**Hand-over after the visit: palm-sized ducted quadcopter**

The customer is a toy brand that supplies a large retail chain. The chain reviews its range every year and wants one small indoor drone on the shelf, with spares that still fit next season. They need a toy quadcopter with a ring round each rotor, for beginners flying in living rooms. Volume is 50,000 a year.

What they ask for:

- It fits the chain's standard tray: at most 95 x 95 mm in plan and 36 mm high, ready to fly.
- Flying mass at most 25 g, so that a knock does little harm.
- Full thrust at least 1.5 times the weight, so that a beginner can catch a sinking craft.
- Their data sheet is already set: 3.7 V, 7.4 W in hover, 0.07 h of hover on one charge.
- It survives a fall of 1.5 m on to a hard floor and flies again.
- Walls and furniture touch the rings, never the blades.
- The player changes the battery pack by hand, without tools, and charges it outside the craft. Their charging lead has the two-pin BT2.0 plug, with 1 mm pins at 2 mm pitch.
- Propellers are sold as spares and can be changed at home.
- It flies with their 2.4 GHz handset at 25 m indoors.
- A status light can be seen from above and warns of a low battery.
- The player can tell front from rear at a glance.

Use is indoors and dry, with dust, hair and carpet fluff about.

We are placed as any toy firm is: a tool room, moulding, printing, decorating and packing lines, and regular suppliers of pressings, turned parts, springs, wire goods, cells, motors, fasteners and loaded electronics.

**Design reasoning**

**What has to lift 25 g**

The brief allows 25 g and asks for 1.5 times the weight, so at the limit I need 37.5 gf from four rotors. The tray allows 95 mm in plan, and the rings and whatever sits between them must share that.

I try the propeller size first. A 40 mm propeller needs a ring about 45.6 mm over its rim. Two of those in 95 mm leave 3.8 mm between neighbouring rims, with no room to fasten a cover there. A 25 mm propeller of the same shape and speed fails the other way: thrust goes with the fourth power of diameter, so 40 gf at 31 mm becomes 40 x (25/31)^4 = 17 gf, less than the craft weighs. I take 31 mm, in a duct of 33 mm bore. That leaves about 1.1 mm at the tip, as the bore widens upward with its draft. The rim is 36.6 mm across and the rotors stand 47 mm apart, so the plan is 47 + 36.6 = 83.6 mm, with 10.4 mm between rims.

I estimate 40 gf at 30,000 rpm for 0.55 mN m per rotor. That is 1.73 W at each shaft. The ideal power for 0.098 N through a 31 mm disc is 0.72 W, so I am asking 42 % of the blade, which is believable at this size.

For the drive I compare brushless motors with brushed coreless ones. Each brushless motor needs a bridge of six switches, 24 in all on a board that must sit between the ducts. A brushed motor needs one. Roll, pitch and yaw come from speed differences only, so one-way switching is enough. I choose 6 x 15 mm coreless motors with the propeller straight on the 0.8 mm shaft. At 55,000 rpm free on 3.7 V the torque constant is 0.64 mN m/A. With the cell sagging to 3.3 V at 30,000 rpm, the current is (3.3 - 2.02)/1.4 = 0.91 A and the torque 0.59 mN m before friction. That is only 7 % over the 0.55 needed, so full thrust isn't shown; if a bench run falls short, the winding needs less resistance.

Two motors turn clockwise and two anticlockwise, on opposite diagonals, so their torques cancel. The front propellers are black and the rear ones white, which shows the player the heading.

**The cell, and how it clicks in**

Hover at 7.4 W and 3.7 V is 2 A. For 0.07 h that takes 0.14 Ah. A 0.12 Ah cell would be empty after 3.6 minutes. A 0.17 Ah cell gives 5.1 minutes to empty, so the target uses 82 % of it. At 30C it can give 5.1 A, and four motors on a full cell take 4 x 1.25 = 5.0 A. The controller ramps the throttle to hold the sum at 5 A.

Over the board, the cell would put the cover in the way of every change. I hang it below the ducts in a cradle open to the tail. Its floor is at z = 8.8 mm and the cell is 7 mm thick, so it ends just under the ducts' feet at 16 mm. A closed pocket would need a slide in the mould. Instead, a strap about 5 mm wide and two heels carry the cell from below, and two rails lie over it where there is no floor beneath. The rails end in leaf springs that a 7.0 mm cell lifts by 0.7 mm and a 6.6 mm cell by 0.3 mm, so packs of either thickness sit firm when new; how much grip creep leaves after months with a pack in has to be worked out. A tongue with a 1.2 mm hook springs up behind the pack, and a fingernail presses it down again. The pocket is 24 mm long for a 23.5 mm pack.

**One frame, drawn straight**

Ducts, motor holders, board posts and cradle are one moulding. Separate rings would add joints exactly where the craft hits walls. At 50,000 a year a two-part mould without slides suits it, provided that every face draws along z: the bores of ducts and collars have 1 degree, and faces where steel shuts on steel have 3.5 degrees. The material is a polypropylene impact copolymer, which bends in a fall where a stiffer plastic would crack. The duct wall is 0.7 mm at its foot.

Each motor is pressed from above into a collar, between four crush ribs that leave 5.9 mm for the 6.0 mm can, and stops on two ledges. Two legs run down from the collar to a sole, which is the landing foot. The ledges also back up the end cap while a propeller is pressed on.

Three struts tie each collar to its duct. Four arms of 2.7 mm would shade about 17 % of the air passage. Two leaning blades 0.7 mm thick and one 2.7 mm arm shade about 10 %. The arm is a channel, open below, that holds the motor's two leads behind a lip.

**Board, light and cover**

The flight board is 0.8 mm thick and stands cornerwise on four posts of the 26 x 26 mm pattern, so its corners reach into the gaps between the ducts. It carries the controller, inertial sensor, radio and four motor switches. The antenna is a 31 mm wire, a quarter of the 125 mm wave at 2.4 GHz.

A light on this board would sit more than 8 mm below the roof, among the wires. I put it on a small second board screwed under the roof, where the top of the LED is about 2.3 mm from the pane. An open hole would let in hair and fluff, so the roof has a clear polycarbonate window, moulded in a polished tool and staked from inside.

The cover is white ABS with 0.9 mm walls. It rests on the duct rims, and on each side a flap snaps over a 1.6 mm peg on the frame. A groove under each flap's hole cuts the spring travel to 0.5 mm. The flap is too short to bend that far alone, so the tab and flank must swing with it. Each flap's hole takes a small slide in the mould.

The propellers are polypropylene, in one mould for each hand, run in both colours. The bore is 0.78 mm on the 0.8 mm shaft, and a web stops the shaft's end so that the hub can't be pushed on to the motor.

**Wires and assembly**

Each pair of motor leads leaves the end cap, rises beside the can, follows the arm, passes under the duct and plugs into the board from below. The sockets are rated 3 A, which is also what a blocked motor draws on a full cell (4.2/1.4), so the firmware cuts the motors within 0.2 s. The battery leads lie on the board and are pinched in two slots at the rear bridge, which keeps pull off the solder.

The order is: motors into the frame, loaded board and four screws, motor plugs, propellers. Window, light board and cover are joined aside. Then the light plug goes in, the cover snaps on, and the cell slides in and is plugged. Service runs the same way backwards, except that the staked window stays in the cover. The cover comes off without tools.

**Against the brief**

The model that follows is still without the blade guards, the deeper struts, the two-movement latch, the hair shields and the cut-off called for below; all five hold up its release.

- Plan and height: met, 83.6 x 83.6 x 32.5 mm of the 95 x 95 x 36 allowed.
- Mass: met by estimate, 22.5 g: frame 4.4, motors 7.2, propellers 1.1, flight board 2.1, cover with window and light 2.4, cell 4.8, small parts 0.5. That leaves 2.5 g for the changes, whose weight is still to be worked out.
- Thrust: 40/22.5 = 1.8 times the weight by estimate, or 40/25 = 1.6 with those 2.5 g used up, before guards and struts take their share of the air; to be tested, because the motor has little torque to spare on a sagging cell.
- 3.7 V: met. 7.4 W and 0.07 h: to be tested; the capacity covers them if hover takes 2 A. With the 2.5 g used up, hover needs about (25/22.5)^1.5 = 1.17 times the power: 2 A as drawn would become 2.3 A, which is over 7.4 W and takes 0.16 of the 0.17 Ah in 0.07 h. The motor's figures promise less: to lift 25 g each turns at 23,700 rpm against 0.34 mN m, which takes 0.54 A at 1.59 + 0.54 x 1.4 = 2.35 V, or 5.1 W for all four before friction, switching losses and guards. If hover measures over 2 A, the changes must get lighter.
- Fall of 1.5 m: likely missed as drawn; to be tested. The energy is 0.0225 x 9.81 x 1.5 = 0.33 J. On one foot I expect the two thin struts to yield and keep some set. I drew them thin for the open air passage, but to fly again after a fall they must be deeper from top to bottom, as more width would shade the air. By how much has to be worked out for 25 g, which brings 0.37 J, and drop-tested.
- Rings, not blades, touch walls and furniture: met from the side, as the tips run about 21 to 22 mm up, inside ducts that reach from 16 to 24 mm. Above and below the ducts are open, so a thin object can still reach the blades there: missed. Each duct needs a guard of thin bars above and below, close enough to stop a child's finger too, and the upper one must come off for a propeller change. The finger sets the gaps, so the bars must be thin: at 25 g, guards and struts together may cost only 40 - 37.5 = 2.5 gf.
- Pack change by hand: not shown. The pack's socket reaches out over the tongue and leaves a nail only 2.1 mm, so the two-movement latch must be pressed clear of it, and tried by hand. BT2.0 plug: met, as the socket takes 1 mm pins at 2 mm pitch, also for charging outside the craft. The unplugged lead stands out behind, above the cell's way.
- Spare propellers: the press fit allows it, but the pull-off force is to be tested. The fits scatter, so the player must hold the motor can while pulling.
- 25 m of radio reach: to be tested.
- Light seen from above: met, as the LED lies under the clear window. As the low-battery warning it flashes at 3.2 V on only 6 mA, so its brightness then is to be tested. Front told from rear: met by the black and white propellers.
- Hair and fluff: open at the rotors. Hair can wind round the shaft in the 1 mm gap between can and hub; a shield there has to be drawn and tried over carpet.

One more weak spot: the cell has no screwed door. If the brand wants to sell to young children, that has to be looked at again; the age is still to be asked of them. For any age the latch must need two separate movements at once, as a small child in the same home could choke on a loose pack; that still takes no tool, but adds a catch to the frame. Pulling the battery plug is also the only hard stop. The board still needs a cut-off that works without the firmware, which isn't in the model yet.

design.py (build123d, millimetres) builds the pieces and their assembly, and ends with product, the parts list, where each made piece names the folder of its shop programs. Its other words: bodies: what moves as one, the first standing still; joins: how the copies of a body hold; joints: a tree, each at 0 in the pose drawn; cables: drawn only; order: each copy with the way it comes from, and how far; show: about six seconds of the product at work; set: formed after fitting; yearly: how many are made in a year; spec: the ratings, loads, sizes and flows of such a product; drives: what moves each axis; balances: it walks, flies, swims or balances; tolerances: datums, sizes and fits that matter, by piece. Part 1 of 2:

FILE: design.py
"""Mini ducted quadcopter drone. z up, the feet on z = 0, the origin amid the rotors, +x toward the nose."""

import functools
import math

from build123d import *


DRAFT = 1
RIB_DRAFT = 0.5
SHUT_OFF = 3.5  # draft of faces along which steel shuts on steel
UP, DOWN = (0, 0, 1), (0, 0, -1)
INSIDE_R = 0.3
BASE = (Align.CENTER, Align.CENTER, Align.MIN)
HUNG = (Align.CENTER, Align.CENTER, Align.MAX)

# Rotors: corner in plan, sense seen from above (1 is anticlockwise), angle at which a blade stands
ROTOR_PITCH = 47
ROTORS = {"front left": (1, 1, -1, 41), "front right": (1, -1, 1, 23), "rear right": (-1, -1, -1, 7), "rear left": (-1, 1, 1, 7)}

# Ducts
FRAME_WALL = 0.7
DUCT_BORE = 33
DUCT_FOOT = 16
DUCT_TOP = 24
LIP_D = 36.6
LIP_H = 1.8
LIP_FLARE = 0.5
LIP_ROLL = 0.75
LIP_UNDER = 0.3
LIP_WIDEST = 22.9  # the parting line, level with the tops of the bridges

# Motor holders and struts; angles are those of the rear right duct, the others are its mirror images
COLLAR_D = 7.7
COLLAR_BORE = 6.4  # at its mouth; it narrows with its draft toward the ledges
GRIP_D = 5.9  # over the crush ribs: a press fit for the 6 mm can
GRIP_W, GRIP_LEAD = 0.4, 1.5  # four ribs, evenly spaced, so that the collar stays round
COLLAR_FOOT = 11
COLLAR_TOP = 18.4
LEG_ANGLE = 145
LEG_W = 4.6
LEG_INNER_W = 3.5  # narrower at the bore, clear of the crush ribs above
LEDGE_Z = 3.5
LEDGE_BORE = 4.6  # the ledges also back up the end cap while a propeller is pressed on
SOLE_T = 0.8
FOOT_ROUND = 1.6
VANE_ANGLES = (153, 273)
VANE_W = 0.8
VANE_ROOT_W = 1.7
VANE_FLARES = (3, 1.8)  # the lengths over which a vane widens into the collar and into the duct
VANE_TOP = 17.4
VANE_LEAN = 30
ARM_ANGLE = 34.5
ARM_W = 2.7
GROOVE_W = 1.3  # under the arm, for the motor's two leads
GUIDE_AT, GUIDE_L, GUIDE_OUT = 7.8, 4.6, 2.3
GUIDE_SLOT_L, GUIDE_SLOT_W = 3, 2.2
ARM_ROOT_R = 0.6
GUIDE_GAP = 0.5  # beside the lip: a lead is squeezed through it

# Bridges between the ducts, and the pegs for the canopy
BRIDGE_AT = 21.3  # outer face, at the top
BRIDGE_FOOT = 17.5
SHELF_D = 38.6  # a shelf on each lip closes the gap beside the canopy's tabs
SHELF_FROM = 13.4
PEG_D = 1.6
PEG_Z = 20.2
PEG_END = 22.45
PEG_RAMP, PEG_LEAD = 0.55, 30  # the lead-in on top, over which the flap rides: its length, and its angle from upright
PEG_TAKE_UP = 0.45  # the underside rises toward the tip, along the flap's swing; a pull on the canopy swings the flap inward
CLIP_L, CLIP_FROM, CLIP_FOOT = 1.6, 1, 20.2  # a block behind the rear bridge, with a slot for each battery lead
CLIP_SLOT, CLIP_LEAD_IN = 1, 0.3  # the slots pinch the leads' insulation, and keep pull and bending off the solder

# Posts of the 26 x 26 flight-board pattern, set as a cross, and the ribs that tie them
BOARD_PATTERN = 26
POST_AT = BOARD_PATTERN / math.sqrt(2)
POST_D = 2.9
POST_TOP = 20.2
RIB_T = 0.8
RIB_TOP = 18.8
TIE_W = 0.9
GUSSET_D = 37.6

# Battery cradle. Seen from above, nothing of its roof lies over its floor, so that it moulds without a slide
CRADLE_W = 19.2
CRADLE_FLOOR = 8.8  # 0.2 of room over the thickest cell
CRADLE_CORNER = 1.6
FLOOR_T = 1
STRAP_AT, STRAP_W = 4.5, 6  # the strap under the cell's middle takes the landings
HEEL_AT, HEEL_W, HEEL_FROM = -6.7, 3.6, 4.2  # a heel under each rear edge of the cell
END_ROOM = 0.25  # at each end, for a pack 0.5 over its length
STOP_W = 4
STOP_FOOT = 13.2
TONGUE_W, TONGUE_END = 5, -14.1  # the latch: a fingernail presses its end down to free the cell
HOOK_H, HOOK_LAND, HOOK_LEAD = 1.2, 0.6, 30  # square toward the cell, with a lead-in behind
RAIL_AT, RAIL_W = 3.3, 1  # two rails from the rear post are the roof, and end in leaf springs
LEAF_END = 1.2
LEAF_ROOT_T, LEAF_TIP_T = 2.6, 1.1
LEAF_RAMP, LEAF_LAND = 4, 1
LEAF_PRELOAD = 0.7  # drawn free: each leaf is lifted so far by a 7.0 cell, and 0.3 by one of 6.6

# Thread-forming screws 1.4 x 4
SCREW_D = 1.4
SCREW_L = 4
SCREW_HEAD_D = 2.7
SCREW_HEAD_H = 1.1
SCREW_PILOT = 1.1
SCREW_CLEAR = 1.6

# Canopy. The roof line is three arcs: tail, crown and nose, each by its ends and its middle
CANOPY_WALL = 0.9
CANOPY_L = 48.4
ROOF = [(-24.1, 26.8), (-20.5, 28.9), (-16.5, 30.3), (0, 31.9), (15, 32.5), (20, 30.4), (24.1, 27.5)]
ROOF_KNEE = 8
CANOPY_W = 27.8
SKIRT_LEAN = 14
SKIRT_BLEND = 5
FLANK_R = 55  # the flanks are cones: radius, half width and place of their widest point at FLANK_Z
FLANK_Y = 9.9
FLANK_X = 1.5
FLANK_Z = 32
FLANK_LEAN = 36
SCOOP_D = 35.4
SCOOP_LEAN = 2.5
CREASE_R = 0.6
TAB_SCOOP_D = 38.2
TAB_END = 22.4
TAB_FOOT = DUCT_TOP - CANOPY_WALL
TAB_BLEND = 1
GUSSET_AT, GUSSET_T, GUSSET_L, GUSSET_H = 4.25, 0.7, 2.4, 3.2
TAB_RIB_AT, TAB_RIB_T = 3.5, 0.9  # two ribs under each tab run on up the flank, against its curling up while the flap springs
TAB_RIB_FOOT, TAB_RIB_FROM, TAB_RIB_END = 22.6, 10.4, 20.2  # 1 or more over the flight board's parts, which spring up in a fall on the roof
FLAP_FOOT = 18.3
FLAP_W = 7.8
FLAP_LEAD = 0.55
FLAP_RELIEF = 0.45  # a groove up to the hole, so that the flap need spring only 0.5 mm
FLAP_HOLE, FLAP_HOLE_R = 1.9, 0.4
FLAP_PLAY = 0.15  # under the peg's root, with the canopy down on the lips; under its tip there is 0.6, and the sprung flap rises 0.3 to 0.5
FLAP_HOLE_Z = PEG_Z + (FLAP_HOLE - PEG_D) / 2 - FLAP_PLAY

# Window
WINDOW_L = 29.2
WINDOW_W = 14
WINDOW_END_W = 10.4
WINDOW_CORNER = 1
WINDOW_T = 1.1
WINDOW_PLAY = 0.1
FLANGE_OUT = 0.7
FLANGE_IN = 0.9
EJECTOR_AT = (6.5, -4)
EJECTOR_D = 3.6
EJECTOR_H = 0.1
STUD_AT = 16.8
STUD_D = 1.2
STUD_HEAD_D = 2.2
STUD_HEAD_H = 0.6
EAR_W = 4

# Propellers. Blade stations: radius, leading edge (across, z), trailing edge (across, z), thickness
PROP_D = 31
BLADES = 4
BLADE = [(1.8, 1.6, 23.1, -1.4, 19.9, 1), (3.5, 3.1, 23.8, -1.5, 20.0, 1), (6, 3.9, 23.9, -1.5, 20.2, 0.95),
         (9, 3.8, 23.4, -1.6, 20.4, 0.9), (12.5, 3.0, 22.6, -1.7, 20.6, 0.85), (16, 1.9, 22.0, -1.8, 20.8, 0.8)]
BLADE_EDGE = 0.3
BLADE_CAMBER = 0.07
HUB_D = 7
HUB_FOOT = 19.5
HUB_TOP = 26.4
HUB_WALL = 0.8
HUB_BOSS_D = 2.3
HUB_BORE = 0.78  # press fit for the 0.8 mm shaft, looser than the can's in its collar, so that as a rule a propeller pulls off first
HUB_WEB = 0.8  # the shaft's end stops on it, so that the hub can't be pushed onto the motor
HUB_EYE = 0.8

# Coreless motor 6 x 15, measured from the front face of its can
MOTOR_D = 6
MOTOR_L = 15
MOTOR_Z = LEDGE_Z + MOTOR_L
CAN_WALL = 0.25
NOSE_D, NOSE_H = 2.2, 0.5
SHAFT_D, SHAFT_OUT, SHAFT_IN = 0.8, 5, 14.2
TUBE_D, TUBE_BORE, TUBE_END = 1.8, 1.4, 11
SLEEVE_L, SLEEVE_PLAY = 1.4, 0.04
MAGNET_D, MAGNET_FROM, MAGNET_TO = 4.1, 1, 10.6
COIL_D, COIL_BORE, COIL_FROM = 5.2, 4.4, 1.2
WASHER_T, END_PLAY = 0.2, 0.05
DISC_T = 0.8
COMMUTATOR_D, COMMUTATOR_END = 1.5, 13.8
CAP_H, CAP_BORE = 2.4, 4.5
BRUSH_D, BRUSH_Z, BRUSH_POST, BRUSH_POST_D = 0.2, 13.1, 1.7, 0.7

# Boards
BOARD_T = 0.8
BOARD_EAR_R = 2
BOARD_SCOOP_D = 39
LIGHT_BOARD_L = 12
LIGHT_BOARD_W = 12.6
LIGHT_BOARD_X = 0.8
LIGHT_BOARD_Z = 26.2
LIGHT_SCREW_AT = 9.2
LED_AT = (2.9, 1.9)
LED_W, LED_H, LED_LENS = 3.5, 1.7, 2.7
BOSS_D = 2.8
LIGHT_PADS = [(2, 5.1), (3.45, 5.1), (4.9, 5.1)]  # plus, minus, on
BATTERY_PADS = [(-15.2, -2.3), (-13.9, -4.3)]  # plus, minus
ANTENNA_PAD = (15.2, 2.8)
BATTERY_HOLE, WIRE_HOLE = 0.9, 0.5
ANTENNA_L = 31  # a quarter wave at 2.4 GHz

# The light's connector, of 1.25 mm pitch (Molex PicoBlade 53047 and 51021), measured from the middle of the pin row
PIN_PITCH, LIGHT_PINS = 1.25, 3
PIN_D, PIN_HOLE, PIN_TAIL = 0.45, 0.5, 1.8
SOCKET_MARGIN, SOCKET_DEPTH, SOCKET_OFFSET, SOCKET_H = 3, 3.2, 0.45, 4.2
SOCKET_WALL, SOCKET_FLOOR = 0.45, 1.1
PLUG_H, PLUG_KEY = 4, 0.6
PLUG_GRIP = 0.03
LIGHT_SOCKET_AT = -11.3

# The motors' connectors (Molex Pico-EZmate 78171 and 78172): the plug is pressed in flat, and its leads leave along +y
FLAT_PITCH = 1.2
FLAT_W, FLAT_REAR, FLAT_FRONT, FLAT_H = 4.2, -2, 2.5, 1.4
FLAT_WALL, FLAT_BACK, FLAT_FLOOR, FLAT_KEY = 0.5, 0.8, 0.25, 0.6
FLAT_PLUG_H = 1.3
FLAT_BLADE_W, FLAT_BLADE_L, FLAT_BLADE_H = 0.2, 1, 0.9
FLAT_WIRE_DEPTH = 2
MOTOR_SOCKET_AT = (3.5, 12.2)

# Battery: pouch cell 701722, its protection circuit in a cap, and the socket of a BT2.0 connector (1 mm pins at 2 mm)
CELL_L, CELL_W, CELL_T = 22, 17, 7
CELL_FRONT = 13.6
CELL_ROUND = 2.2
BATTERY_CAP_L = 1.5
BATTERY_REAR = CELL_FRONT - CELL_L - BATTERY_CAP_L
POLE_PITCH, POLE_D = 2, 1
SPIGOT_W, SPIGOT_T, SPIGOT_L = 4.8, 2.8, 4.5  # the connector's housings
SHROUD_WALL, SHROUD_L = 0.7, 7.5
BATTERY_SLACK, BATTERY_DROOP = 5, 48  # the straight in the leads' loop, and its slope: they are 35 long, 27 of it free behind the clip

# Wires, over their insulation: AWG 28 to the motors, AWG 24 to the battery
MOTOR_WIRE, LIGHT_WIRE, BATTERY_WIRE, ANTENNA_WIRE = 0.6, 0.7, 1.2, 0.6


def lean(height, angle=DRAFT):
    return height * math.tan(math.radians(angle))


def rotor_centres():
    return [(sx * ROTOR_PITCH / 2, sy * ROTOR_PITCH / 2) for sx, sy, *_ in ROTORS.values()]


def post_centres():
    return [(POST_AT, 0), (0, POST_AT), (-POST_AT, 0), (0, -POST_AT)]


def leg_wedge():
    """The slab, narrowing downward, out of which a holder's two legs and its sole are cut."""
    inner, outer = (math.sqrt(d ** 2 - w ** 2) / 2 for d, w in ((COLLAR_BORE, LEG_INNER_W), (COLLAR_D, LEG_W)))
    side = [(-COLLAR_D, LEG_W / 2), (-outer, LEG_W / 2), (-inner, LEG_INNER_W / 2), (inner, LEG_INNER_W / 2), (outer, LEG_W / 2), (COLLAR_D, LEG_W / 2)]
    with BuildPart() as wedge:
        with BuildSketch(Plane.XY.offset(COLLAR_FOOT)):
            Polygon(*[(x, -y) for x, y in side], *reversed(side), rotation=LEG_ANGLE, align=None)
        extrude(amount=-COLLAR_FOOT, taper=SHUT_OFF)
    return wedge.part


def make_holder():
    """A collar grips the motor's can; two legs carry the ledges that it stops on, and the sole that the drone stands on."""
    throat = COLLAR_BORE / 2 - lean(COLLAR_TOP - COLLAR_FOOT)
    with BuildPart() as holder:
        with BuildSketch(Plane.XZ):
            Polygon((0, 0), (COLLAR_D / 2 - lean(DUCT_FOOT, RIB_DRAFT), 0), (COLLAR_D / 2, DUCT_FOOT),
                    (COLLAR_D / 2 - lean(COLLAR_TOP - DUCT_FOOT), COLLAR_TOP), (0, COLLAR_TOP), align=None)
        revolve()
        fillet(holder.edges().filter_by(GeomType.CIRCLE).sort_by(Axis.Z)[0], FOOT_ROUND)
        with BuildPart(mode=Mode.SUBTRACT):
            Box(2 * COLLAR_D, 2 * COLLAR_D, COLLAR_FOOT, align=BASE)
            add(leg_wedge(), mode=Mode.SUBTRACT)
        with BuildPart(mode=Mode.SUBTRACT):
            with BuildSketch(Plane.XZ):
                Polygon((0, SOLE_T), (LEDGE_BORE / 2 - lean(LEDGE_Z - SOLE_T), SOLE_T), (LEDGE_BORE / 2, LEDGE_Z),
                        (throat - lean(COLLAR_FOOT - LEDGE_Z, RIB_DRAFT), LEDGE_Z), (throat, COLLAR_FOOT), (COLLAR_BORE / 2, COLLAR_TOP), (0, COLLAR_TOP), align=None)
            revolve()
            with BuildPart(mode=Mode.SUBTRACT):  # the crush ribs
                with BuildSketch(Plane.XY.offset(COLLAR_TOP)):
                    with PolarLocations(GRIP_D / 2, 4, LEG_ANGLE + 45):
                        Rectangle(FRAME_WALL, GRIP_W)
                extrude(amount=COLLAR_FOOT - COLLAR_TOP, taper=-DRAFT)
                Cylinder(GRIP_D / 2, COLLAR_TOP, align=BASE, mode=Mode.SUBTRACT)
            with Locations((0, 0, COLLAR_TOP)):  # the lead-in
                Cone(GRIP_D / 2, COLLAR_BORE / 2 + 0.1, GRIP_LEAD, align=HUNG)
    return holder.part


def guide_window():
    """The window in an arm, over the lip that keeps the leads in their groove. Its ends lean for the steel that shuts there."""
    with BuildPart() as window:
        for z in (DUCT_FOOT, COLLAR_TOP):
            with BuildSketch(Plane.XY.offset(z)):
                with Locations((GUIDE_AT, (GROOVE_W - GUIDE_SLOT_W) / 2)):
                    Rectangle(GUIDE_SLOT_L + 2 * lean(z - DUCT_FOOT, SHUT_OFF), GUIDE_SLOT_W + 2 * lean(z - DUCT_FOOT, RIB_DRAFT))
        loft()
    return window.part


def make_arm():
    """Along x from the collar to the duct: a channel, open below, in which the motor's leads lie behind a lip."""
    root, end, rise = (COLLAR_D + COLLAR_BORE) / 4, (DUCT_BORE + FRAME_WALL) / 2, COLLAR_TOP - DUCT_FOOT
    with BuildPart() as arm:
        with BuildSketch(Plane.XY.offset(DUCT_FOOT)):
            with Locations(((root + end) / 2, 0)):
                Rectangle(end - root, ARM_W)
            with Locations((GUIDE_AT, -GUIDE_OUT / 2)):
                Rectangle(GUIDE_L, GUIDE_OUT)
        extrude(amount=rise, taper=RIB_DRAFT)
        with BuildSketch(Plane.XY.offset(DUCT_FOOT)):
            with Locations(((root + end) / 2, 0)):
                Rectangle(end - root - FRAME_WALL - 0.2, GROOVE_W)
        extrude(amount=rise - FRAME_WALL, taper=DRAFT, mode=Mode.SUBTRACT)
        add(guide_window(), mode=Mode.SUBTRACT)
        with BuildPart():
            with Locations((GUIDE_AT, GROOVE_W / 2 - GUIDE_GAP, DUCT_FOOT)):
                Box(GUIDE_L, GUIDE_OUT, FRAME_WALL, align=(Align.CENTER, Align.MAX, Align.MIN))
            add(guide_window(), mode=Mode.INTERSECT)
    return arm.part


def vane_stations():
    """Radius and width of a vane, from within the collar's wall to within the duct's."""
    root, end = (COLLAR_D + COLLAR_BORE) / 4, (DUCT_BORE + FRAME_WALL) / 2
    return [(root, VANE_ROOT_W), (root + VANE_FLARES[0], VANE_W), (end - VANE_FLARES[1], VANE_W), (end, VANE_ROOT_W)]


def make_vane():
    """Along x: a leaning blade that flares at both ends."""
    shift = lean(VANE_TOP - DUCT_FOOT, VANE_LEAN) / 2
    with BuildPart() as vane:
        for radius, width in vane_stations():
            with BuildSketch(Plane.YZ.offset(radius)):
                Polygon((shift - width / 2, DUCT_FOOT), (shift + width / 2, DUCT_FOOT), (-shift + width / 2, VANE_TOP), (-shift - width / 2, VANE_TOP), align=None)
        loft(ruled=True)
    return vane.part


def make_pod():
    """One duct with its motor holder, two leaning vanes and the arm."""
    bore, lip, neck = DUCT_BORE / 2, LIP_D / 2, DUCT_TOP - LIP_H
    flare = lean(neck - DUCT_FOOT)
    with BuildPart() as pod:
        with BuildSketch(Plane.XZ) as ring:
            corners = [(bore, DUCT_FOOT), (bore + flare, neck), (bore + flare + LIP_FLARE, DUCT_TOP), (lip, DUCT_TOP),
                       (lip, neck + LIP_UNDER), (bore + flare + FRAME_WALL, neck), (bore + FRAME_WALL, DUCT_FOOT)]
            Polygon(*reversed(corners), align=None)
            for corner, radius in zip(corners[1:6], (5, 0.5, LIP_ROLL, 0.4, 0.4)):
                fillet(ring.vertices().sort_by_distance(corner)[0], radius)
        revolve()
        add(make_holder())
        for angle in VANE_ANGLES:
            add(make_vane(), rotation=(0, 0, angle))
        add(make_arm(), rotation=(0, 0, ARM_ANGLE))
        fillet([edge for edge in pod.edges(Select.NEW) if math.hypot(edge.center().X, edge.center().Y) > bore - 0.1 and edge.center().Z > DUCT_FOOT + 0.1], ARM_ROOT_R)
    return pod.part


def lip_shadow():
    """Four cones that hold all that lies under the lips: a rib that enters them is filled up to the lip."""
    with BuildPart() as shadow:
        with Locations(*[(x, y, DUCT_FOOT) for x, y in rotor_centres()]):
            Cone(GUSSET_D / 2, LIP_D / 2, LIP_WIDEST - DUCT_FOOT, align=BASE)
    return shadow.part


def duct_bores():
    """The ducts' bores and most of their walls: bridges and ties end there."""
    with BuildPart() as bores:
        with Locations(*rotor_centres()):
            Cylinder(DUCT_BORE / 2 + 0.8 * FRAME_WALL, DUCT_TOP, align=BASE)
    return bores.part


def shelf_outline():
    with BuildSketch() as shelves:
        with Locations(*rotor_centres()):
            Circle(SHELF_D / 2)
        with BuildSketch(mode=Mode.INTERSECT):
            Rectangle(ROTOR_PITCH, 2 * BRIDGE_AT - FRAME_WALL)
            Rectangle(ROTOR_PITCH, 2 * SHELF_FROM, mode=Mode.SUBTRACT)
    return shelves.sketch


def pilot_hole(depth):
    """The cored hole for a thread-forming screw, with its lead-in, from z = 0 downward."""
    with BuildPart() as hole:
        Cone(SCREW_PILOT / 2 - lean(depth) / 2, SCREW_PILOT / 2 + lean(depth) / 2, depth, align=HUNG)
        Cone(0, SCREW_D / 2 + 0.1, SCREW_D / 2 + 0.1, align=HUNG)
    return hole.part


def rib_plan():
    """A square, tied to the ducts at its corners and to three posts; at the tail it opens into two rails that meet in the fourth post."""
    with BuildSketch() as ribs:
        with PolarLocations(0, 3, -90, 270):
            Rectangle(POST_AT, TIE_W, align=(Align.MIN, Align.CENTER))
        Rectangle(ROTOR_PITCH, RIB_T, rotation=45)
        Rectangle(ROTOR_PITCH, RIB_T, rotation=-45)
        Rectangle(CRADLE_W, CRADLE_W)
        with Locations((TONGUE_END / 2, 0)):
            SlotCenterToCenter(-TONGUE_END, 2 * RAIL_AT + RAIL_W)
            SlotCenterToCenter(-TONGUE_END, 2 * RAIL_AT - RAIL_W, mode=Mode.SUBTRACT)
        Rectangle(CRADLE_W - 2 * RIB_T, CRADLE_W - 2 * RIB_T, mode=Mode.SUBTRACT)
    return ribs.sketch


def make_deck():
    """What joins the ducts: four bridges, four posts, and the ribs between them."""
    inner = BRIDGE_AT - FRAME_WALL
    foot = lean(LIP_WIDEST - BRIDGE_FOOT, RIB_DRAFT)
    with BuildPart() as deck:
        with BuildSketch(Plane.XY.offset(LIP_WIDEST)):
            Rectangle(ROTOR_PITCH, TIE_W, rotation=45)
            Rectangle(ROTOR_PITCH, TIE_W, rotation=-45)
        extrude(amount=DUCT_FOOT - LIP_WIDEST, taper=RIB_DRAFT)
        add(lip_shadow(), mode=Mode.INTERSECT)
        extrude(Pos(0, 0, DUCT_FOOT) * rib_plan(), amount=RIB_TOP - DUCT_FOOT, dir=UP, taper=DRAFT)
        for angle in range(0, 360, 90):
            with BuildSketch(Plane.XZ.rotated((0, 0, angle))):
                Polygon((inner - foot, BRIDGE_FOOT), (BRIDGE_AT - foot, BRIDGE_FOOT), (BRIDGE_AT, LIP_WIDEST), (inner, LIP_WIDEST), align=None)
            extrude(amount=ROTOR_PITCH / 4, both=True)
        extrude(Pos(0, 0, LIP_WIDEST) * shelf_outline(), amount=FRAME_WALL, dir=DOWN)
        add(duct_bores(), mode=Mode.SUBTRACT)
        with BuildSketch(Plane.XY.offset(DUCT_FOOT)):
            with PolarLocations(POST_AT, 4):
                Rectangle(BRIDGE_AT - FRAME_WALL / 2 - POST_AT, TIE_W, align=(Align.MIN, Align.CENTER))
        extrude(amount=POST_TOP - DUCT_FOOT, taper=DRAFT)
        with Locations(*[(x, y, DUCT_FOOT) for x, y in post_centres()]):
            Cone(POST_D / 2 + lean(POST_TOP - DUCT_FOOT), POST_D / 2, POST_TOP - DUCT_FOOT, align=BASE)
        with Locations(*[(x, y, POST_TOP) for x, y in post_centres()]):
            add(pilot_hole(POST_TOP - DUCT_FOOT), mode=Mode.SUBTRACT)
    return deck.part


def cradle_wedges():
    """The slabs, narrowing downward, out of which the strap with its tongue and the two heels are cut."""
    with BuildPart() as wedges:
        with BuildSketch(Plane.XY.offset(DUCT_FOOT)) as plan:
            with Locations((STRAP_AT, 0)):
                Rectangle(STRAP_W, 2 * CRADLE_W)
            with Locations((TONGUE_END, 0)):
                Rectangle(STRAP_AT - TONGUE_END, TONGUE_W, align=(Align.MIN, Align.CENTER))
            fillet(plan.vertices().filter_by(lambda v: abs(v.Y) < TONGUE_W), 0.8)
            with GridLocations(0, CRADLE_W + HEEL_FROM, 1, 2), Locations((HEEL_AT, 0)):
                Rectangle(HEEL_W, CRADLE_W - HEEL_FROM)
        extrude(amount=CRADLE_FLOOR - FLOOR_T - DUCT_FOOT, taper=SHUT_OFF)
    return wedges.part


def cradle_profile(share):
    """The room within the cradle, seen from the tail, out to that share of its walls and floor."""
    half, foot = CRADLE_W / 2 - (1 - share) * RIB_T, CRADLE_FLOOR - share * FLOOR_T
    low = half - lean(DUCT_FOOT - foot, RIB_DRAFT)
    with BuildSketch() as profile:
        Polygon((-low, foot), (low, foot), (half, DUCT_FOOT), (-half, DUCT_FOOT), align=None)
        fillet(profile.vertices().group_by(Axis.Y)[0], CRADLE_CORNER + share * RIB_T)
    return profile.sketch


def make_leaf():
    """A rail's front end: it tapers, and ramps down to press the cell on to the floor."""
    root, tip = RIB_T / 2 - CRADLE_W / 2, CRADLE_FLOOR + CELL_T - LEAF_PRELOAD
    with BuildPart() as leaf:
        with BuildSketch(Plane.XZ) as side:
            Polygon((root, DUCT_FOOT), (LEAF_END - LEAF_LAND - LEAF_RAMP, DUCT_FOOT), (LEAF_END - LEAF_LAND, tip), (LEAF_END, tip),
                    (LEAF_END, tip + LEAF_TIP_T), (root, DUCT_FOOT + LEAF_ROOT_T), align=None)
            fillet(side.vertices().group_by(Axis.Y)[0], 0.5)
        extrude(amount=RAIL_W / 2 - lean(LEAF_ROOT_T), both=True)
    return leaf.part


def make_cradle():
    """The battery slides in from the tail under the rails, bending the tongue down, until the hook springs up behind it."""
    stop, hang = CELL_FRONT + END_ROOM, DUCT_FOOT - STOP_FOOT
    catch, top = BATTERY_REAR - END_ROOM, CRADLE_FLOOR + HOOK_H
    with BuildPart() as cradle:
        with BuildSketch(Plane.YZ):
            add(cradle_profile(1))
            add(cradle_profile(0), mode=Mode.SUBTRACT)
        extrude(amount=-TONGUE_END, both=True)
        with BuildSketch(Plane.XZ):
            Polygon((catch - HOOK_LAND - HOOK_H / lean(1, HOOK_LEAD), CRADLE_FLOOR), (catch, CRADLE_FLOOR), (catch, top), (catch - HOOK_LAND, top), align=None)
        extrude(amount=TONGUE_W / 2, both=True)
        add(cradle_wedges(), mode=Mode.INTERSECT)
        with GridLocations(0, 2 * RAIL_AT, 1, 2):
            add(make_leaf())
        with BuildSketch(Plane.XY.offset(DUCT_FOOT + RIB_T)):
            with Locations((stop + TIE_W / 2, 0)):
                Rectangle(TIE_W, STOP_W)
        extrude(amount=-hang - RIB_T, taper=RIB_DRAFT)
        with BuildSketch(Plane.XZ):
            Polygon((stop + TIE_W / 2, STOP_FOOT), (POST_AT - SCREW_PILOT, DUCT_FOOT), (stop + TIE_W / 2, DUCT_FOOT), align=None)
        extrude(amount=RIB_T / 2, both=True)
    return cradle.part


def make_peg():
    top, foot = PEG_Z + PEG_D / 2, PEG_Z - PEG_D / 2
    with BuildPart() as peg:
        with BuildSketch(Plane.XZ.offset(FRAME_WALL / 2 - BRIDGE_AT)):
            with Locations((0, PEG_Z)):
                Circle(PEG_D / 2)
        extrude(amount=BRIDGE_AT - FRAME_WALL / 2 - PEG_END)
        split(bisect_by=Plane((0, PEG_END - PEG_RAMP, top), z_dir=(0, -1, -lean(1, PEG_LEAD))))
        split(bisect_by=Plane((0, PEG_END - PEG_RAMP, foot), z_dir=(0, -PEG_TAKE_UP, PEG_RAMP)))
    return peg.part


def clip_slot(length):
    """A slot for one battery lead, along -x from the origin; it is open upward, with a lead-in."""
    floor, top = POST_TOP + BOARD_T, LIP_WIDEST
    mouth = CLIP_SLOT / 2 + lean(top - floor)
    with BuildPart() as slot:
        with BuildSketch(Plane.YZ):
            Polygon((0, floor), (CLIP_SLOT / 2, floor), (mouth, top - CLIP_LEAD_IN), (mouth + CLIP_LEAD_IN / 2, top), (0, top), align=None)
            mirror(about=Plane.YZ)
        extrude(amount=-length)
    return slot.part


def make_clip():
    with BuildPart() as clip:
        with BuildSketch(Plane.XY.offset(LIP_WIDEST)):
            with Locations((FRAME_WALL / 2 - BRIDGE_AT, -CLIP_FROM)):
                Rectangle(CLIP_L - FRAME_WALL / 2, ROTOR_PITCH / 4, align=Align.MAX)
        extrude(amount=CLIP_FOOT - LIP_WIDEST, taper=DRAFT)
        add(duct_bores(), mode=Mode.SUBTRACT)
    return clip.part


def make_frame():
    with BuildPart() as frame:
        with Locations((-ROTOR_PITCH / 2, -ROTOR_PITCH / 2)):
            add(make_pod())
        mirror(about=Plane.YZ)
        mirror(about=Plane.XZ)
        add(make_deck())
        add(make_cradle())
        with PolarLocations(0, 2):
            add(make_peg())
        add(make_clip())
        with Locations(*[(2 * FRAME_WALL - BRIDGE_AT, y) for _, y in BATTERY_PADS]):
            add(clip_slot(2 * CLIP_L), mode=Mode.SUBTRACT)
    return frame.part


@functools.cache
def under_roof(depth):
    """All that lies more than depth under the roof line and between the canopy's ends."""
    end = CANOPY_L / 2 + lean(ROOF[0][1] - DUCT_FOOT)
    with BuildPart() as solid:
        with BuildSketch(Plane.XZ) as side:
            with BuildLine():
                for k in (0, 2, 4):
                    ThreePointArc(*ROOF[k:k + 3])
                Polyline(ROOF[-1], (end, DUCT_FOOT), (-end, DUCT_FOOT), ROOF[0])
            make_face()
            fillet([side.vertices().sort_by_distance(ROOF[k])[0] for k in (2, 4)], ROOF_KNEE)
            if depth:
                offset(amount=-depth, kind=Kind.INTERSECTION)
        extrude(amount=ROTOR_PITCH / 2, both=True)
    return solid.part


def roof_layer(top, bottom):
    with BuildPart() as layer:
        add(under_roof(top))
        add(under_roof(bottom), mode=Mode.SUBTRACT)
    return layer.part


def is_crease(part, edge):
    """True where the two faces of an edge meet at an angle."""
    spot = edge.position_at(0.5)
    normals = [face.normal_at(spot) for face in part.faces() if any(edge.is_same(e) for e in face.edges())]
    return len(normals) == 2 and normals[0].get_angle(normals[1]) > 5


def canopy_body(depth, crease=0):
    """The canopy's hull, depth inside its skin: roof, skirts, conical flanks, and a scoop along each duct."""
    low, high = DUCT_TOP - 2, FLANK_Z + 2
    skirt = CANOPY_W / 2 - depth / math.cos(math.radians(SKIRT_LEAN))
    flank = FLANK_R - depth / math.cos(math.radians(FLANK_LEAN))
    skirt_low, skirt_high = (skirt - lean(z - DUCT_TOP, SKIRT_LEAN) for z in (low, high))
    with BuildPart() as body:
        with BuildSketch(Plane.YZ):
            Polygon((-skirt_low, low), (skirt_low, low), (skirt_high, high), (-skirt_high, high), align=None)
        extrude(amount=CANOPY_L, both=True)
        for side in (1, -1):
            with Locations((FLANK_X, side * (FLANK_R - FLANK_Y), low - 1)):
                Cone(flank + lean(FLANK_Z - low + 1, FLANK_LEAN), flank - lean(high - FLANK_Z, FLANK_LEAN), high - low + 1, align=BASE, mode=Mode.INTERSECT)
        add(under_roof(depth), mode=Mode.INTERSECT)
        if crease:
            fillet(body.edges().filter_by(lambda edge: abs(edge.center().X) < FLANK_Y and DUCT_TOP < edge.center().Z < ROOF[1][1]), SKIRT_BLEND - depth)
        for x, y in rotor_centres():
            with Locations(Location((x, y, low), math.copysign(90, y))):
                Cone(*(SCOOP_D / 2 + depth + lean(z - DUCT_TOP, SCOOP_LEAN) for z in (low, high)), high - low, align=BASE, mode=Mode.SUBTRACT)
        if crease:
            fillet([edge for edge in body.edges() if edge.center().Z > low + 0.1 and is_crease(body.part, edge)], crease)
    return body.part


def window_outline(grow):
    """The opening in the roof, seen from above, grown all round."""
    x, end, side = WINDOW_L / 2, WINDOW_END_W / 2, WINDOW_W / 2
    with BuildSketch() as outline:
        with BuildLine():
            ThreePointArc((-x, -end), (0, -side), (x, -end))
            Line((x, -end), (x, end))
            ThreePointArc((x, end), (0, side), (-x, end))
            Line((-x, end), (-x, -end))
        make_face()
        fillet(outline.vertices(), WINDOW_CORNER)
        if grow:
            offset(amount=grow)
    return outline.sketch


def roof_patch(sketch, top, bottom):
    """The part of the roof under a sketch in plan, between two depths."""
    with BuildPart() as patch:
        extrude(Pos(0, 0, DUCT_TOP) * sketch, amount=FLANK_Z, dir=UP)
        add(roof_layer(top, bottom), mode=Mode.INTERSECT)
    return patch.part


def stud_circles(diameter):
    with BuildSketch() as circles:
        with Locations((-STUD_AT, 0), (STUD_AT, 0)):
            Circle(diameter / 2)
    return circles.sketch


def make_tab():
    """A side tab reaches out between two ducts, stiffened by gussets and ribs; its flap snaps over the peg."""
    drop = lean(TAB_FOOT - FLAP_FOOT, RIB_DRAFT)
    skirt, root, inner = CANOPY_W / 2, CANOPY_W / 2 - CANOPY_WALL, TAB_END - CANOPY_WALL
    blend = (skirt - lean(TAB_BLEND, SKIRT_LEAN), DUCT_TOP + TAB_BLEND)
    with BuildPart() as tab:
        with BuildSketch(Plane.YZ) as side:
            Polygon((root, TAB_FOOT), (inner - drop, TAB_FOOT), (inner, FLAP_FOOT), (TAB_END - drop, FLAP_FOOT), (TAB_END, TAB_FOOT),
                    (TAB_END, DUCT_TOP), (skirt, DUCT_TOP), blend, (root, DUCT_TOP), align=None)
            fillet(side.vertices().sort_by_distance((TAB_END, DUCT_TOP))[0], CANOPY_WALL - 0.1)
            fillet(side.vertices().sort_by_distance((skirt, DUCT_TOP))[0], TAB_BLEND)
            fillet(side.vertices().sort_by_distance((inner, TAB_FOOT))[0], INSIDE_R)
            chamfer(side.vertices().sort_by_distance((inner, FLAP_FOOT))[0], FLAP_LEAD)
        extrude(amount=ROTOR_PITCH / 2, both=True)
        with Locations(*rotor_centres()):
            Cylinder(TAB_SCOOP_D / 2, FLANK_Z, align=BASE, mode=Mode.SUBTRACT)
        top = (ROTOR_PITCH - TAB_SCOOP_D) / 2 - 0.05
        with BuildSketch(Plane.XZ):
            Polygon((FLAP_W / 2, FLAP_FOOT), (CANOPY_W, FLAP_FOOT), (CANOPY_W, TAB_FOOT), (top, TAB_FOOT), align=None)
            mirror(about=Plane.YZ)
            with Locations((0, FLAP_HOLE_Z)):
                RectangleRounded(FLAP_HOLE, FLAP_HOLE, FLAP_HOLE_R)
        extrude(amount=-TAB_END - 1, mode=Mode.SUBTRACT)
        with Locations((0, inner, FLAP_HOLE_Z)):
            Box(FLAP_HOLE - 0.1, 2 * FLAP_RELIEF, FLAP_HOLE_Z - FLAP_FOOT, align=HUNG, mode=Mode.SUBTRACT)
    return tab.part


def make_gusset():
    """Outside, in the corner between skirt and tab."""
    skirt = CANOPY_W / 2
    toe, head = (skirt + GUSSET_L, DUCT_TOP), (skirt - lean(GUSSET_H, SKIRT_LEAN) - 0.1, DUCT_TOP + GUSSET_H)
    with BuildPart() as gusset:
        with BuildSketch(Plane.YZ):
            with BuildLine():
                RadiusArc(toe, head, 3 * GUSSET_H)
                Polyline(head, (skirt - CANOPY_WALL / 2, DUCT_TOP), toe)
            make_face()
        extrude(amount=GUSSET_T / 2, both=True)
    return gusset.part


def make_tab_rib():
    """Inside, from the flank down under the tab and out toward its knee."""
    skirt, within = CANOPY_W / 2 - CANOPY_WALL / 2, TAB_FOOT + CANOPY_WALL / 2
    flank = FLANK_Z - (TAB_RIB_FROM - FLANK_Y + CANOPY_WALL) / lean(1, FLANK_LEAN)
    with BuildPart() as rib:
        with BuildSketch(Plane.XZ):
            half = TAB_RIB_T / 2 - lean(flank - TAB_RIB_FOOT, RIB_DRAFT)
            Polygon((-half, TAB_RIB_FOOT), (half, TAB_RIB_FOOT), (TAB_RIB_T / 2, flank), (-TAB_RIB_T / 2, flank), align=None)
        extrude(amount=-TAB_END)
        with BuildSketch(Plane.YZ):
            Polygon((skirt, TAB_RIB_FOOT), (TAB_RIB_END - 0.6, TAB_RIB_FOOT), (TAB_RIB_END, TAB_FOOT), (TAB_RIB_END, within), (skirt, within),
                    (skirt - lean(GUSSET_H, SKIRT_LEAN), DUCT_TOP + GUSSET_H), (TAB_RIB_FROM, flank), (TAB_RIB_FROM + lean(flank - DUCT_TOP), DUCT_TOP), align=None)
        extrude(amount=TAB_RIB_T, both=True, mode=Mode.INTERSECT)
    return rib.part


def make_canopy(staked=True):
    """As moulded (staked=False) the two studs stand straight; their ends are then melted down over the window's ears."""
    boss_foot = LIGHT_BOARD_Z + BOARD_T
    bosses = [(LIGHT_BOARD_X, side * LIGHT_SCREW_AT, boss_foot) for side in (1, -1)]
    ear = CANOPY_WALL + WINDOW_T
    with BuildPart() as canopy:
        add(canopy_body(0, CREASE_R))
        add(canopy_body(CANOPY_WALL, INSIDE_R), mode=Mode.SUBTRACT)
        split(bisect_by=Plane.XY.offset(DUCT_TOP))
        with PolarLocations(0, 2):
            add(make_tab())
            with GridLocations(2 * GUSSET_AT, 0, 2, 1):
                add(make_gusset())
            with GridLocations(2 * TAB_RIB_AT, 0, 2, 1):
                add(make_tab_rib())
        extrude(Pos(0, 0, DUCT_TOP) * window_outline(0), amount=FLANK_Z, dir=UP, mode=Mode.SUBTRACT)
        with BuildPart():  # two bosses for the light board, tied to the flanks
            with BuildSketch(Plane.XY.offset(boss_foot)):
                with Locations(*[spot[:2] for spot in bosses]):
                    Circle(BOSS_D / 2)
            extrude(amount=FLANK_Z - boss_foot, taper=-RIB_DRAFT)
            with Locations(*[(x, y + math.copysign(BOSS_D, y), z) for x, y, z in bosses]):
                Box(CANOPY_WALL, 2 * BOSS_D, SCREW_L, align=BASE)
            add(canopy_body(CANOPY_WALL / 2), mode=Mode.INTERSECT)
        with Locations(*bosses):
            add(pilot_hole(SCREW_L - BOARD_T + 0.5), rotation=(180, 0, 0), mode=Mode.SUBTRACT)
        add(roof_patch(stud_circles(STUD_D), CANOPY_WALL / 2, ear if staked else ear + STUD_HEAD_H * (STUD_HEAD_D / STUD_D) ** 2))
        if staked:
            add(roof_patch(stud_circles(STUD_HEAD_D), ear, ear + STUD_HEAD_H))
    return canopy.part


def make_window():
    """A pane flush with the roof, on a flange that lies under it; two ears take the canopy's studs."""
    with BuildSketch() as flange:
        add(window_outline(FLANGE_OUT))
        SlotCenterToCenter(2 * STUD_AT, EAR_W)
        add(window_outline(-FLANGE_IN), mode=Mode.SUBTRACT)
        add(stud_circles(STUD_D + 2 * WINDOW_PLAY), mode=Mode.SUBTRACT)
    with BuildSketch() as pads:
        with Locations(EJECTOR_AT, (-EJECTOR_AT[0], -EJECTOR_AT[1])):
            Circle(EJECTOR_D / 2)
    with BuildPart() as window:
        add(roof_patch(window_outline(-WINDOW_PLAY), 0, WINDOW_T))
        add(roof_patch(flange.sketch, CANOPY_WALL, CANOPY_WALL + WINDOW_T))
        add(roof_patch(pads.sketch, WINDOW_T / 2, WINDOW_T + EJECTOR_H))
    return window.part


def camber_line(station):
    """Trailing edge, middle and leading edge of a blade section, as (across, z)."""
    _, lead_y, lead_z, trail_y, trail_z, _ = station
    middle = ((lead_y + trail_y) / 2, (lead_z + trail_z) / 2 + BLADE_CAMBER * (lead_y - trail_y))
    return (trail_y, trail_z), middle, (lead_y, lead_z)


def make_blade():
    with BuildPart() as blade:
        for station in BLADE:
            heights = (BLADE_EDGE / 2, station[-1] / 2, BLADE_EDGE / 2)
            upper, lower = ([(y, z + way * h) for (y, z), h in zip(camber_line(station), heights)] for way in (1, -1))
            with BuildSketch(Plane.YZ.offset(station[0])):
                with BuildLine():
                    ThreePointArc(*lower)
                    Line(lower[2], upper[2])
                    ThreePointArc(*reversed(upper))
                    Line(upper[0], lower[0])
                make_face()
        loft()
        Cylinder(PROP_D / 2, HUB_TOP, align=BASE, mode=Mode.INTERSECT)
    return blade.part


def hub_section(depth, foot=HUB_FOOT):
    """Half of the domed hub, depth inside its skin, from foot upward."""
    radius, top = HUB_D / 2 - depth, HUB_TOP - depth
    with BuildSketch() as half:
        Polygon((0, foot), (radius + lean(HUB_FOOT - foot), foot), (radius - lean(top - HUB_FOOT), top), (0, top), align=None)
        fillet(half.vertices().sort_by_distance((radius, top))[0], radius - 0.3)
    return half.sketch


@functools.cache
def make_propeller_anticlockwise():
    """Four blades on a domed hub, which is cored out from below round the boss that grips the shaft."""
    shaft_end = MOTOR_Z + SHAFT_OUT
    with BuildPart() as propeller:
        with BuildSketch(Plane.XZ):
            add(hub_section(0))
        revolve()
        with PolarLocations(0, BLADES):
            add(make_blade())
        with BuildSketch(Plane.XZ) as pocket:
            add(hub_section(HUB_WALL))
            Polygon((0, HUB_FOOT), (HUB_BOSS_D / 2, HUB_FOOT), (HUB_BOSS_D / 2 + lean(HUB_TOP - HUB_FOOT), HUB_TOP), (0, HUB_TOP), align=None, mode=Mode.SUBTRACT)
            fillet(pocket.vertices().sort_by(Axis.Y)[-1], INSIDE_R)
        revolve(mode=Mode.SUBTRACT)
        with Locations((0, 0, HUB_TOP)):
            Hole(HUB_EYE / 2, HUB_TOP - shaft_end - HUB_WEB)
        with Locations((0, 0, shaft_end)):
            Cylinder(HUB_BORE / 2, SHAFT_OUT, align=HUNG, mode=Mode.SUBTRACT)
        chamfer(propeller.edges().group_by(Axis.Z)[0].sort_by(SortBy.RADIUS)[0], 0.3)
    return propeller.part


def make_propeller_clockwise():
    with BuildPart() as propeller:
        add(make_propeller_anticlockwise())
        mirror(about=Plane.XZ, mode=Mode.REPLACE)
    return propeller.part


def tube(outer, bore, top, bottom):
    """A plain ring on the motor's axis, between two depths behind the can's front face."""
    with BuildPart() as ring:
        with BuildSketch(Plane.XY.offset(-top)):
            Circle(outer / 2)
            Circle(bore / 2, mode=Mode.SUBTRACT)
        extrude(amount=top - bottom)
    return ring.part


def make_motor_can():
    with BuildPart() as can:
        Cylinder(MOTOR_D / 2, MOTOR_L, align=HUNG)
        fillet(can.edges().group_by(Axis.Z)[-1], 0.4)
        Cylinder(NOSE_D / 2, NOSE_H, align=BASE)
        with Locations((0, 0, -CAN_WALL)):
            Cylinder(MOTOR_D / 2 - CAN_WALL, MOTOR_L, align=HUNG, mode=Mode.SUBTRACT)
        Hole(TUBE_D / 2)
    return can.part


def make_motor_bearing_tube():
    return tube(TUBE_D, TUBE_BORE, -NOSE_H, TUBE_END)


def make_motor_sleeve_bearing():
    return tube(TUBE_BORE, SHAFT_D + SLEEVE_PLAY, 0, SLEEVE_L)


def make_motor_magnet():
    return tube(MAGNET_D, TUBE_D, MAGNET_FROM, MAGNET_TO)


def make_motor_end_cap():
    """Its floor takes the shaft's end; two posts hold the brushes, and the leads are soldered in behind them."""
    with BuildPart() as cap:
        with Locations((0, 0, -MOTOR_L)):
            Cylinder(MOTOR_D / 2 - CAN_WALL, CAP_H, align=BASE)
        with Locations((0, 0, -SHAFT_IN - END_PLAY)):
            Cylinder(CAP_BORE / 2, CAP_H, align=BASE, mode=Mode.SUBTRACT)
            with PolarLocations(BRUSH_POST, 2):
                Cylinder(BRUSH_POST_D / 2, SHAFT_IN + END_PLAY - BRUSH_Z - BRUSH_D / 2, align=BASE)
    return cap.part


def make_motor_brush(sense):
    """A spring wire from its post, tangent to the commutator and trailing in the motor's sense."""
    reach = (COMMUTATOR_D + BRUSH_D) / 2
    heading = 180 - sense * math.degrees(math.asin(reach / BRUSH_POST))
    with BuildPart() as brush:
        with Locations(Location((BRUSH_POST, 0, -BRUSH_Z), heading)):
            Cylinder(BRUSH_D / 2, 1.2 * BRUSH_POST, rotation=(0, 90, 0), align=BASE)
            Cylinder(BRUSH_POST_D / 2, BRUSH_D)
    return brush.part


def make_motor_shaft():
    with BuildPart() as shaft:
        with Locations((0, 0, SHAFT_OUT)):
            Cylinder(SHAFT_D / 2, SHAFT_OUT + SHAFT_IN, align=HUNG)
        chamfer(shaft.edges().filter_by(GeomType.CIRCLE), 0.1)
    return shaft.part


def make_motor_thrust_washer():
    return tube(TUBE_D, SHAFT_D, TUBE_END + END_PLAY, TUBE_END + END_PLAY + WASHER_T)


def make_motor_commutator():
    """The disc that carries the coil, and the commutator behind it."""
    front = TUBE_END + END_PLAY + WASHER_T
    with BuildPart() as commutator:
        add(tube(COIL_BORE, SHAFT_D, front, front + DISC_T))
        add(tube(COMMUTATOR_D, SHAFT_D, front + DISC_T, COMMUTATOR_END))
    return commutator.part


def make_motor_coil():
    return tube(COIL_D, COIL_BORE, COIL_FROM, TUBE_END + END_PLAY + WASHER_T + DISC_T)


def light_pins():
    return [((k - (LIGHT_PINS - 1) / 2) * PIN_PITCH, 0) for k in range(LIGHT_PINS)]


def light_plug_section(grip=0):
    """The plug's outline, with the rib that keys it."""
    width, depth = (LIGHT_PINS - 1) * PIN_PITCH + SOCKET_MARGIN - 2 * SOCKET_WALL + grip, SOCKET_DEPTH - 2 * SOCKET_WALL
    with BuildSketch() as section:
        with Locations((0, SOCKET_OFFSET)):
            Rectangle(width, depth)
        with Locations((0, SOCKET_OFFSET + depth / 2)):
            Rectangle(PLUG_KEY, 2 * SOCKET_WALL)
    return section.sketch


def make_light_socket():
    with BuildPart() as body:
        with Locations((0, SOCKET_OFFSET)):
            Box((LIGHT_PINS - 1) * PIN_PITCH + SOCKET_MARGIN, SOCKET_DEPTH, SOCKET_H, align=BASE)
        extrude(Pos(0, 0, SOCKET_FLOOR) * light_plug_section(), amount=SOCKET_H, mode=Mode.SUBTRACT)
        with Locations(*[(x, y, -PIN_TAIL) for x, y in light_pins()]):
            Cylinder(PIN_D / 2, PIN_TAIL + SOCKET_FLOOR + PLUG_H / 2, align=BASE)
    return body.part


def make_light_plug():
    with BuildPart() as body:
        extrude(Pos(0, 0, SOCKET_FLOOR) * light_plug_section(PLUG_GRIP), amount=PLUG_H)
        with Locations(*[(x, y, SOCKET_FLOOR) for x, y in light_pins()]):
            Cylinder(PIN_D / 2, PLUG_H / 2 + 0.2, align=BASE, mode=Mode.SUBTRACT)
        with Locations(*[(x, y, SOCKET_FLOOR + PLUG_H) for x, y in light_pins()]):
            Box(0.9, 1.2, 1, align=HUNG, mode=Mode.SUBTRACT)
    return body.part


def motor_plug_section(grip=0):
    """The plug's outline, with an ear on one side that keys it."""
    width, rear = FLAT_W - 2 * FLAT_WALL, FLAT_REAR + FLAT_BACK
    with BuildSketch() as section:
        with Locations((0, rear)):
            Rectangle(width + grip, FLAT_FRONT - rear, align=(Align.CENTER, Align.MIN))
        with Locations((width / 2, 0)):
            Rectangle(2 * FLAT_WALL, FLAT_KEY)
    return section.sketch


def contact_blades():
    with BuildPart() as blades:
        with Locations((0, FLAT_REAR + FLAT_BACK, FLAT_FLOOR)), GridLocations(FLAT_PITCH, 0, 2, 1):
            Box(FLAT_BLADE_W, FLAT_BLADE_L, FLAT_BLADE_H, align=(Align.CENTER, Align.MIN, Align.MIN))
    return blades.part


def make_motor_socket():
    with BuildPart() as body:
        with Locations((0, FLAT_REAR)):
            Box(FLAT_W, FLAT_FRONT - FLAT_REAR, FLAT_H, align=(Align.CENTER, Align.MIN, Align.MIN))
        extrude(Pos(0, 0, FLAT_FLOOR) * motor_plug_section(), amount=FLAT_H, dir=UP, mode=Mode.SUBTRACT)
        add(contact_blades())
    return body.part


def make_motor_plug():
    with BuildPart() as body:
        extrude(Pos(0, 0, FLAT_FLOOR) * motor_plug_section(PLUG_GRIP), amount=FLAT_PLUG_H, dir=UP)
        add(contact_blades(), mode=Mode.SUBTRACT)
        with BuildSketch(Plane.XZ.offset(-FLAT_FRONT)):
            with Locations((0, FLAT_FLOOR + FLAT_PLUG_H / 2)), GridLocations(FLAT_PITCH, 0, 2, 1):
                Circle(MOTOR_WIRE / 2 + 0.05)
        extrude(amount=FLAT_WIRE_DEPTH, mode=Mode.SUBTRACT)
    return body.part


def motor_socket_place(sx, sy):
    """Under the flight board, mouth down, leads outward."""
    return Pos(sx * MOTOR_SOCKET_AT[0], sy * MOTOR_SOCKET_AT[1], POST_TOP) * Rot(0, 0, 90 + 90 * sy) * Rot(180, 0, 0)


def light_socket_place():
    return Location((LIGHT_SOCKET_AT, 0, POST_TOP + BOARD_T), 90)

def light_pins_at(height=0):
    return [tuple((light_socket_place() * Pos(x, y, height)).position) for x, y in light_pins()]


def flight_board_outline():
    with BuildSketch() as outline:
        RectangleRounded(BOARD_PATTERN + 2 * BOARD_EAR_R, BOARD_PATTERN + 2 * BOARD_EAR_R, BOARD_EAR_R, rotation=45)
        with Locations(*rotor_centres()):
            Circle(BOARD_SCOOP_D / 2, mode=Mode.SUBTRACT)
    return outline.sketch


def make_flight_board():
    with BuildPart() as board:
        extrude(flight_board_outline(), amount=BOARD_T)
        for spots, diameter in ((post_centres(), SCREW_CLEAR), ([pin[:2] for pin in light_pins_at()], PIN_HOLE), (BATTERY_PADS, BATTERY_HOLE), ([ANTENNA_PAD], WIRE_HOLE)):
            with Locations(*spots):
                Hole(diameter / 2)
    return board.part


def light_board_outline():
    with BuildSketch() as outline:
        Rectangle(LIGHT_BOARD_L, LIGHT_BOARD_W)
        SlotCenterToCenter(2 * LIGHT_SCREW_AT, 2 * BOARD_EAR_R, rotation=90)
        fillet(outline.vertices().filter_by(lambda v: abs(v.Y) < LIGHT_BOARD_W / 2 + 0.1), 0.6)
    return outline.sketch


def make_light_board():
    with BuildPart() as board:
        extrude(light_board_outline(), amount=BOARD_T)
        with Locations((0, LIGHT_SCREW_AT), (0, -LIGHT_SCREW_AT)):
            Hole(SCREW_CLEAR / 2)
        with Locations(*LIGHT_PADS):
            Hole(WIRE_HOLE / 2)
    return board.part


def make_antenna():
    """A quarter wave of insulated wire: up from its pad, round under the nose, and back just right of the middle."""
    turn, rise = 3.4, 3.6
    across = 2 * ANTENNA_PAD[1]
    with BuildPart() as antenna:
        with BuildLine() as route:
            FilletPolyline((0, 0, 0), (0, 0, rise), (turn + 2, 0, rise), (turn + 2, -across, rise), (0, -across, rise), radius=turn / 2)
            rest = ANTENNA_L - sum(edge.length for edge in route.edges())
            Line((0, -across, rise), (-rest, -across, rise))
        with BuildSketch():
            Circle(ANTENNA_WIRE / 2)
        sweep()
        Cylinder(PIN_D / 2, BOARD_T + 0.4, align=HUNG)
    return antenna.part


def make_status_led():
    """PLCC-2, 3.5 x 3.5: a round lens in a square case."""
    with BuildPart() as led:
        Box(LED_W, LED_W, LED_H, align=BASE)
        fillet(led.edges().filter_by(Axis.Z), 0.3)
        with Locations((0, 0, LED_H)):
            Cylinder(LED_LENS / 2, 0.15, align=HUNG, mode=Mode.SUBTRACT)
    return led.part


def make_screw():
    with BuildPart() as screw:
        Cylinder(SCREW_HEAD_D / 2, SCREW_HEAD_H, align=BASE)
        fillet(screw.edges().group_by(Axis.Z)[-1], 0.45)
        Cylinder(SCREW_D / 2, SCREW_L, align=HUNG)
        chamfer(screw.edges().group_by(Axis.Z)[0], 0.6, 0.4)
        with Locations((0, 0, SCREW_HEAD_H)), PolarLocations(0, 2, angular_range=180):
            Box(1.5, 0.35, 0.7, align=HUNG, mode=Mode.SUBTRACT)
    return screw.part


def spigot_section(grow=0):
    """The battery's socket, keyed by two cut corners."""
    with BuildSketch(Plane.YZ) as section:
        Rectangle(SPIGOT_W + grow, SPIGOT_T)
        chamfer(section.vertices().group_by(Axis.Y)[-1], 0.7)
    return section.sketch


def make_battery():
    """From its rear face: the cap, which holds the protection circuit, and then the pouch cell. The socket stands out behind."""
    with BuildPart() as battery:
        with BuildSketch(Plane.YZ):
            RectangleRounded(CELL_W, CELL_T, CELL_ROUND)
        extrude(amount=BATTERY_CAP_L + CELL_L)
        fillet(battery.faces().sort_by(Axis.X)[-1].edges(), 1)
        extrude(spigot_section(), amount=SPIGOT_L, dir=(-1, 0, 0))
        with BuildSketch(Plane.YZ):
            with GridLocations(POLE_PITCH, 0, 2, 1):
                Circle(POLE_D / 2)
        extrude(amount=-SPIGOT_L, mode=Mode.SUBTRACT)
    return battery.part


def make_battery_plug():
    """A shroud that slides over the battery's socket."""
    with BuildPart() as body:
        with BuildSketch(Plane.YZ):
            RectangleRounded(SPIGOT_W + 2 * SHROUD_WALL, SPIGOT_T + 2 * SHROUD_WALL, SHROUD_WALL)
            with GridLocations(POLE_PITCH, 0, 2, 1):
                Circle(POLE_D / 2, mode=Mode.SUBTRACT)
        extrude(amount=-SHROUD_L)
        extrude(spigot_section(-PLUG_GRIP), amount=SPIGOT_L, dir=(-1, 0, 0), mode=Mode.SUBTRACT)
    return body.part


def make_battery_plug_contact():
    """A pin; its lead is soldered to its rear end."""
    with BuildPart() as contact:
        with BuildSketch(Plane.YZ.offset(-SHROUD_L)):
            Circle(POLE_D / 2)
        extrude(amount=SHROUD_L - 0.6)
        chamfer(contact.edges().group_by(Axis.X)[-1], 0.2)
    return contact.part


def motor_place(sx, sy):
    return Location((sx * ROTOR_PITCH / 2, sy * ROTOR_PITCH / 2, MOTOR_Z), sx * sy * LEG_ANGLE)


def propeller_place(name):
    sx, sy, _, angle = ROTORS[name]
    return Location((sx * ROTOR_PITCH / 2, sy * ROTOR_PITCH / 2, 0), angle)


def wire(diameter, finish, route):
    return {"d": diameter, "finish": finish, "through": [["frame", [round(v, 2) for v in at], [round(v, 2) for v in way]] for at, way in route]}


def motor_lead(name, side):
    """Out of the end cap, up beside the can, along the arm's groove, under the duct and in a slack loop into the plug. side: 1 for the inner way, -1 for the outer."""
    sx, sy, sense, _ = ROTORS[name]
    bend, apart = 3.2 * MOTOR_WIRE, side * MOTOR_WIRE / 2
    low, mouth = LEDGE_Z - bend, POST_TOP - FLAT_FLOOR - FLAT_PLUG_H / 2
    level, under = DUCT_FOOT + FRAME_WALL + MOTOR_WIRE, DUCT_FOOT - 0.7 * MOTOR_WIRE

    def along(angle, radius, z, way):
        turn = Rot(0, 0, angle)
        return (turn * Pos(radius, apart, z)).position - Vector(ROTOR_PITCH / 2, ROTOR_PITCH / 2), (turn * Pos(*way)).position

    gap, root, beside, outward = LEG_ANGLE - 90, 0.8, COLLAR_D / 2 + 0.9, (1, 0, 0)
    x, y = -MOTOR_SOCKET_AT[0] + side * FLAT_PITCH / 2, -MOTOR_SOCKET_AT[1] - FLAT_FRONT
    turn, loop = 1.3 * bend + apart, (mouth - under) / 2
    route = [along(gap, root, LEDGE_Z, DOWN), along(gap, root + bend, low, outward), along(gap, beside, low + beside - root - bend, UP),
             along(ARM_ANGLE, beside, level - bend, UP), along(ARM_ANGLE, beside + bend, level, outward), along(ARM_ANGLE, GUIDE_AT + GUIDE_SLOT_L, level, outward),
             along(ARM_ANGLE, DUCT_BORE / 2 - 0.5, under, outward), along(ARM_ANGLE, DUCT_BORE / 2 + 0.3, under, outward),
             ((x - turn, y - 0.6 + turn, under), (1, 0, 0)), ((x, y - 0.6, under), (0, -1, 0)), ((x, y - 0.6 - loop, under + loop), UP),
             ((x, y - 0.6, mouth), (0, 1, 0)), ((x, y + FLAT_WIRE_DEPTH, mouth), (0, 1, 0))]
    plus, minus = ("red", "blue") if sense < 0 else ("white", "black")
    colour = plus if side == sx * sy else minus
    return wire(MOTOR_WIRE, f"{colour} pvc", [[(-sx * u, -sy * v, w) for u, v, w in stop] for stop in route])


def light_lead(k, colour):
    """Out of the plug, under the light board and round its edge to a pad; long enough to plug in with the canopy lifted."""
    x, y, mouth = light_pins_at(SOCKET_FLOOR + PLUG_H)[2 - k]
    pad_x, pad_y, top = LIGHT_BOARD_X + LIGHT_PADS[k][0], LIGHT_PADS[k][1], LIGHT_BOARD_Z + BOARD_T
    bend, lane, low = 3.3 * LIGHT_WIRE, 3.5 + k * 1.3 * LIGHT_WIRE, LIGHT_BOARD_Z - 2.6
    return wire(LIGHT_WIRE, f"{colour} pvc", [
        ((x, y, mouth - 0.8), UP), ((x, y, mouth), UP), ((x + bend, y - 1, mouth + bend), (bend, -1, 0)), ((x + 2 * bend, y - 2, mouth), DOWN),
        ((x + 3 * bend + 0.4, y - 2, low), (1, 0, 0)), ((lane, 4, low), (0, 1, 0)), ((lane, pad_y + bend, low), (0, 1, 0)),
        ((lane, pad_y + 2 * bend, low + bend), UP), ((lane, pad_y + 2 * bend, top), UP), (((lane + pad_x) / 2, pad_y + bend, top + bend), (pad_x - lane, -2 * bend, 0)),
        ((pad_x, pad_y, top), DOWN)])
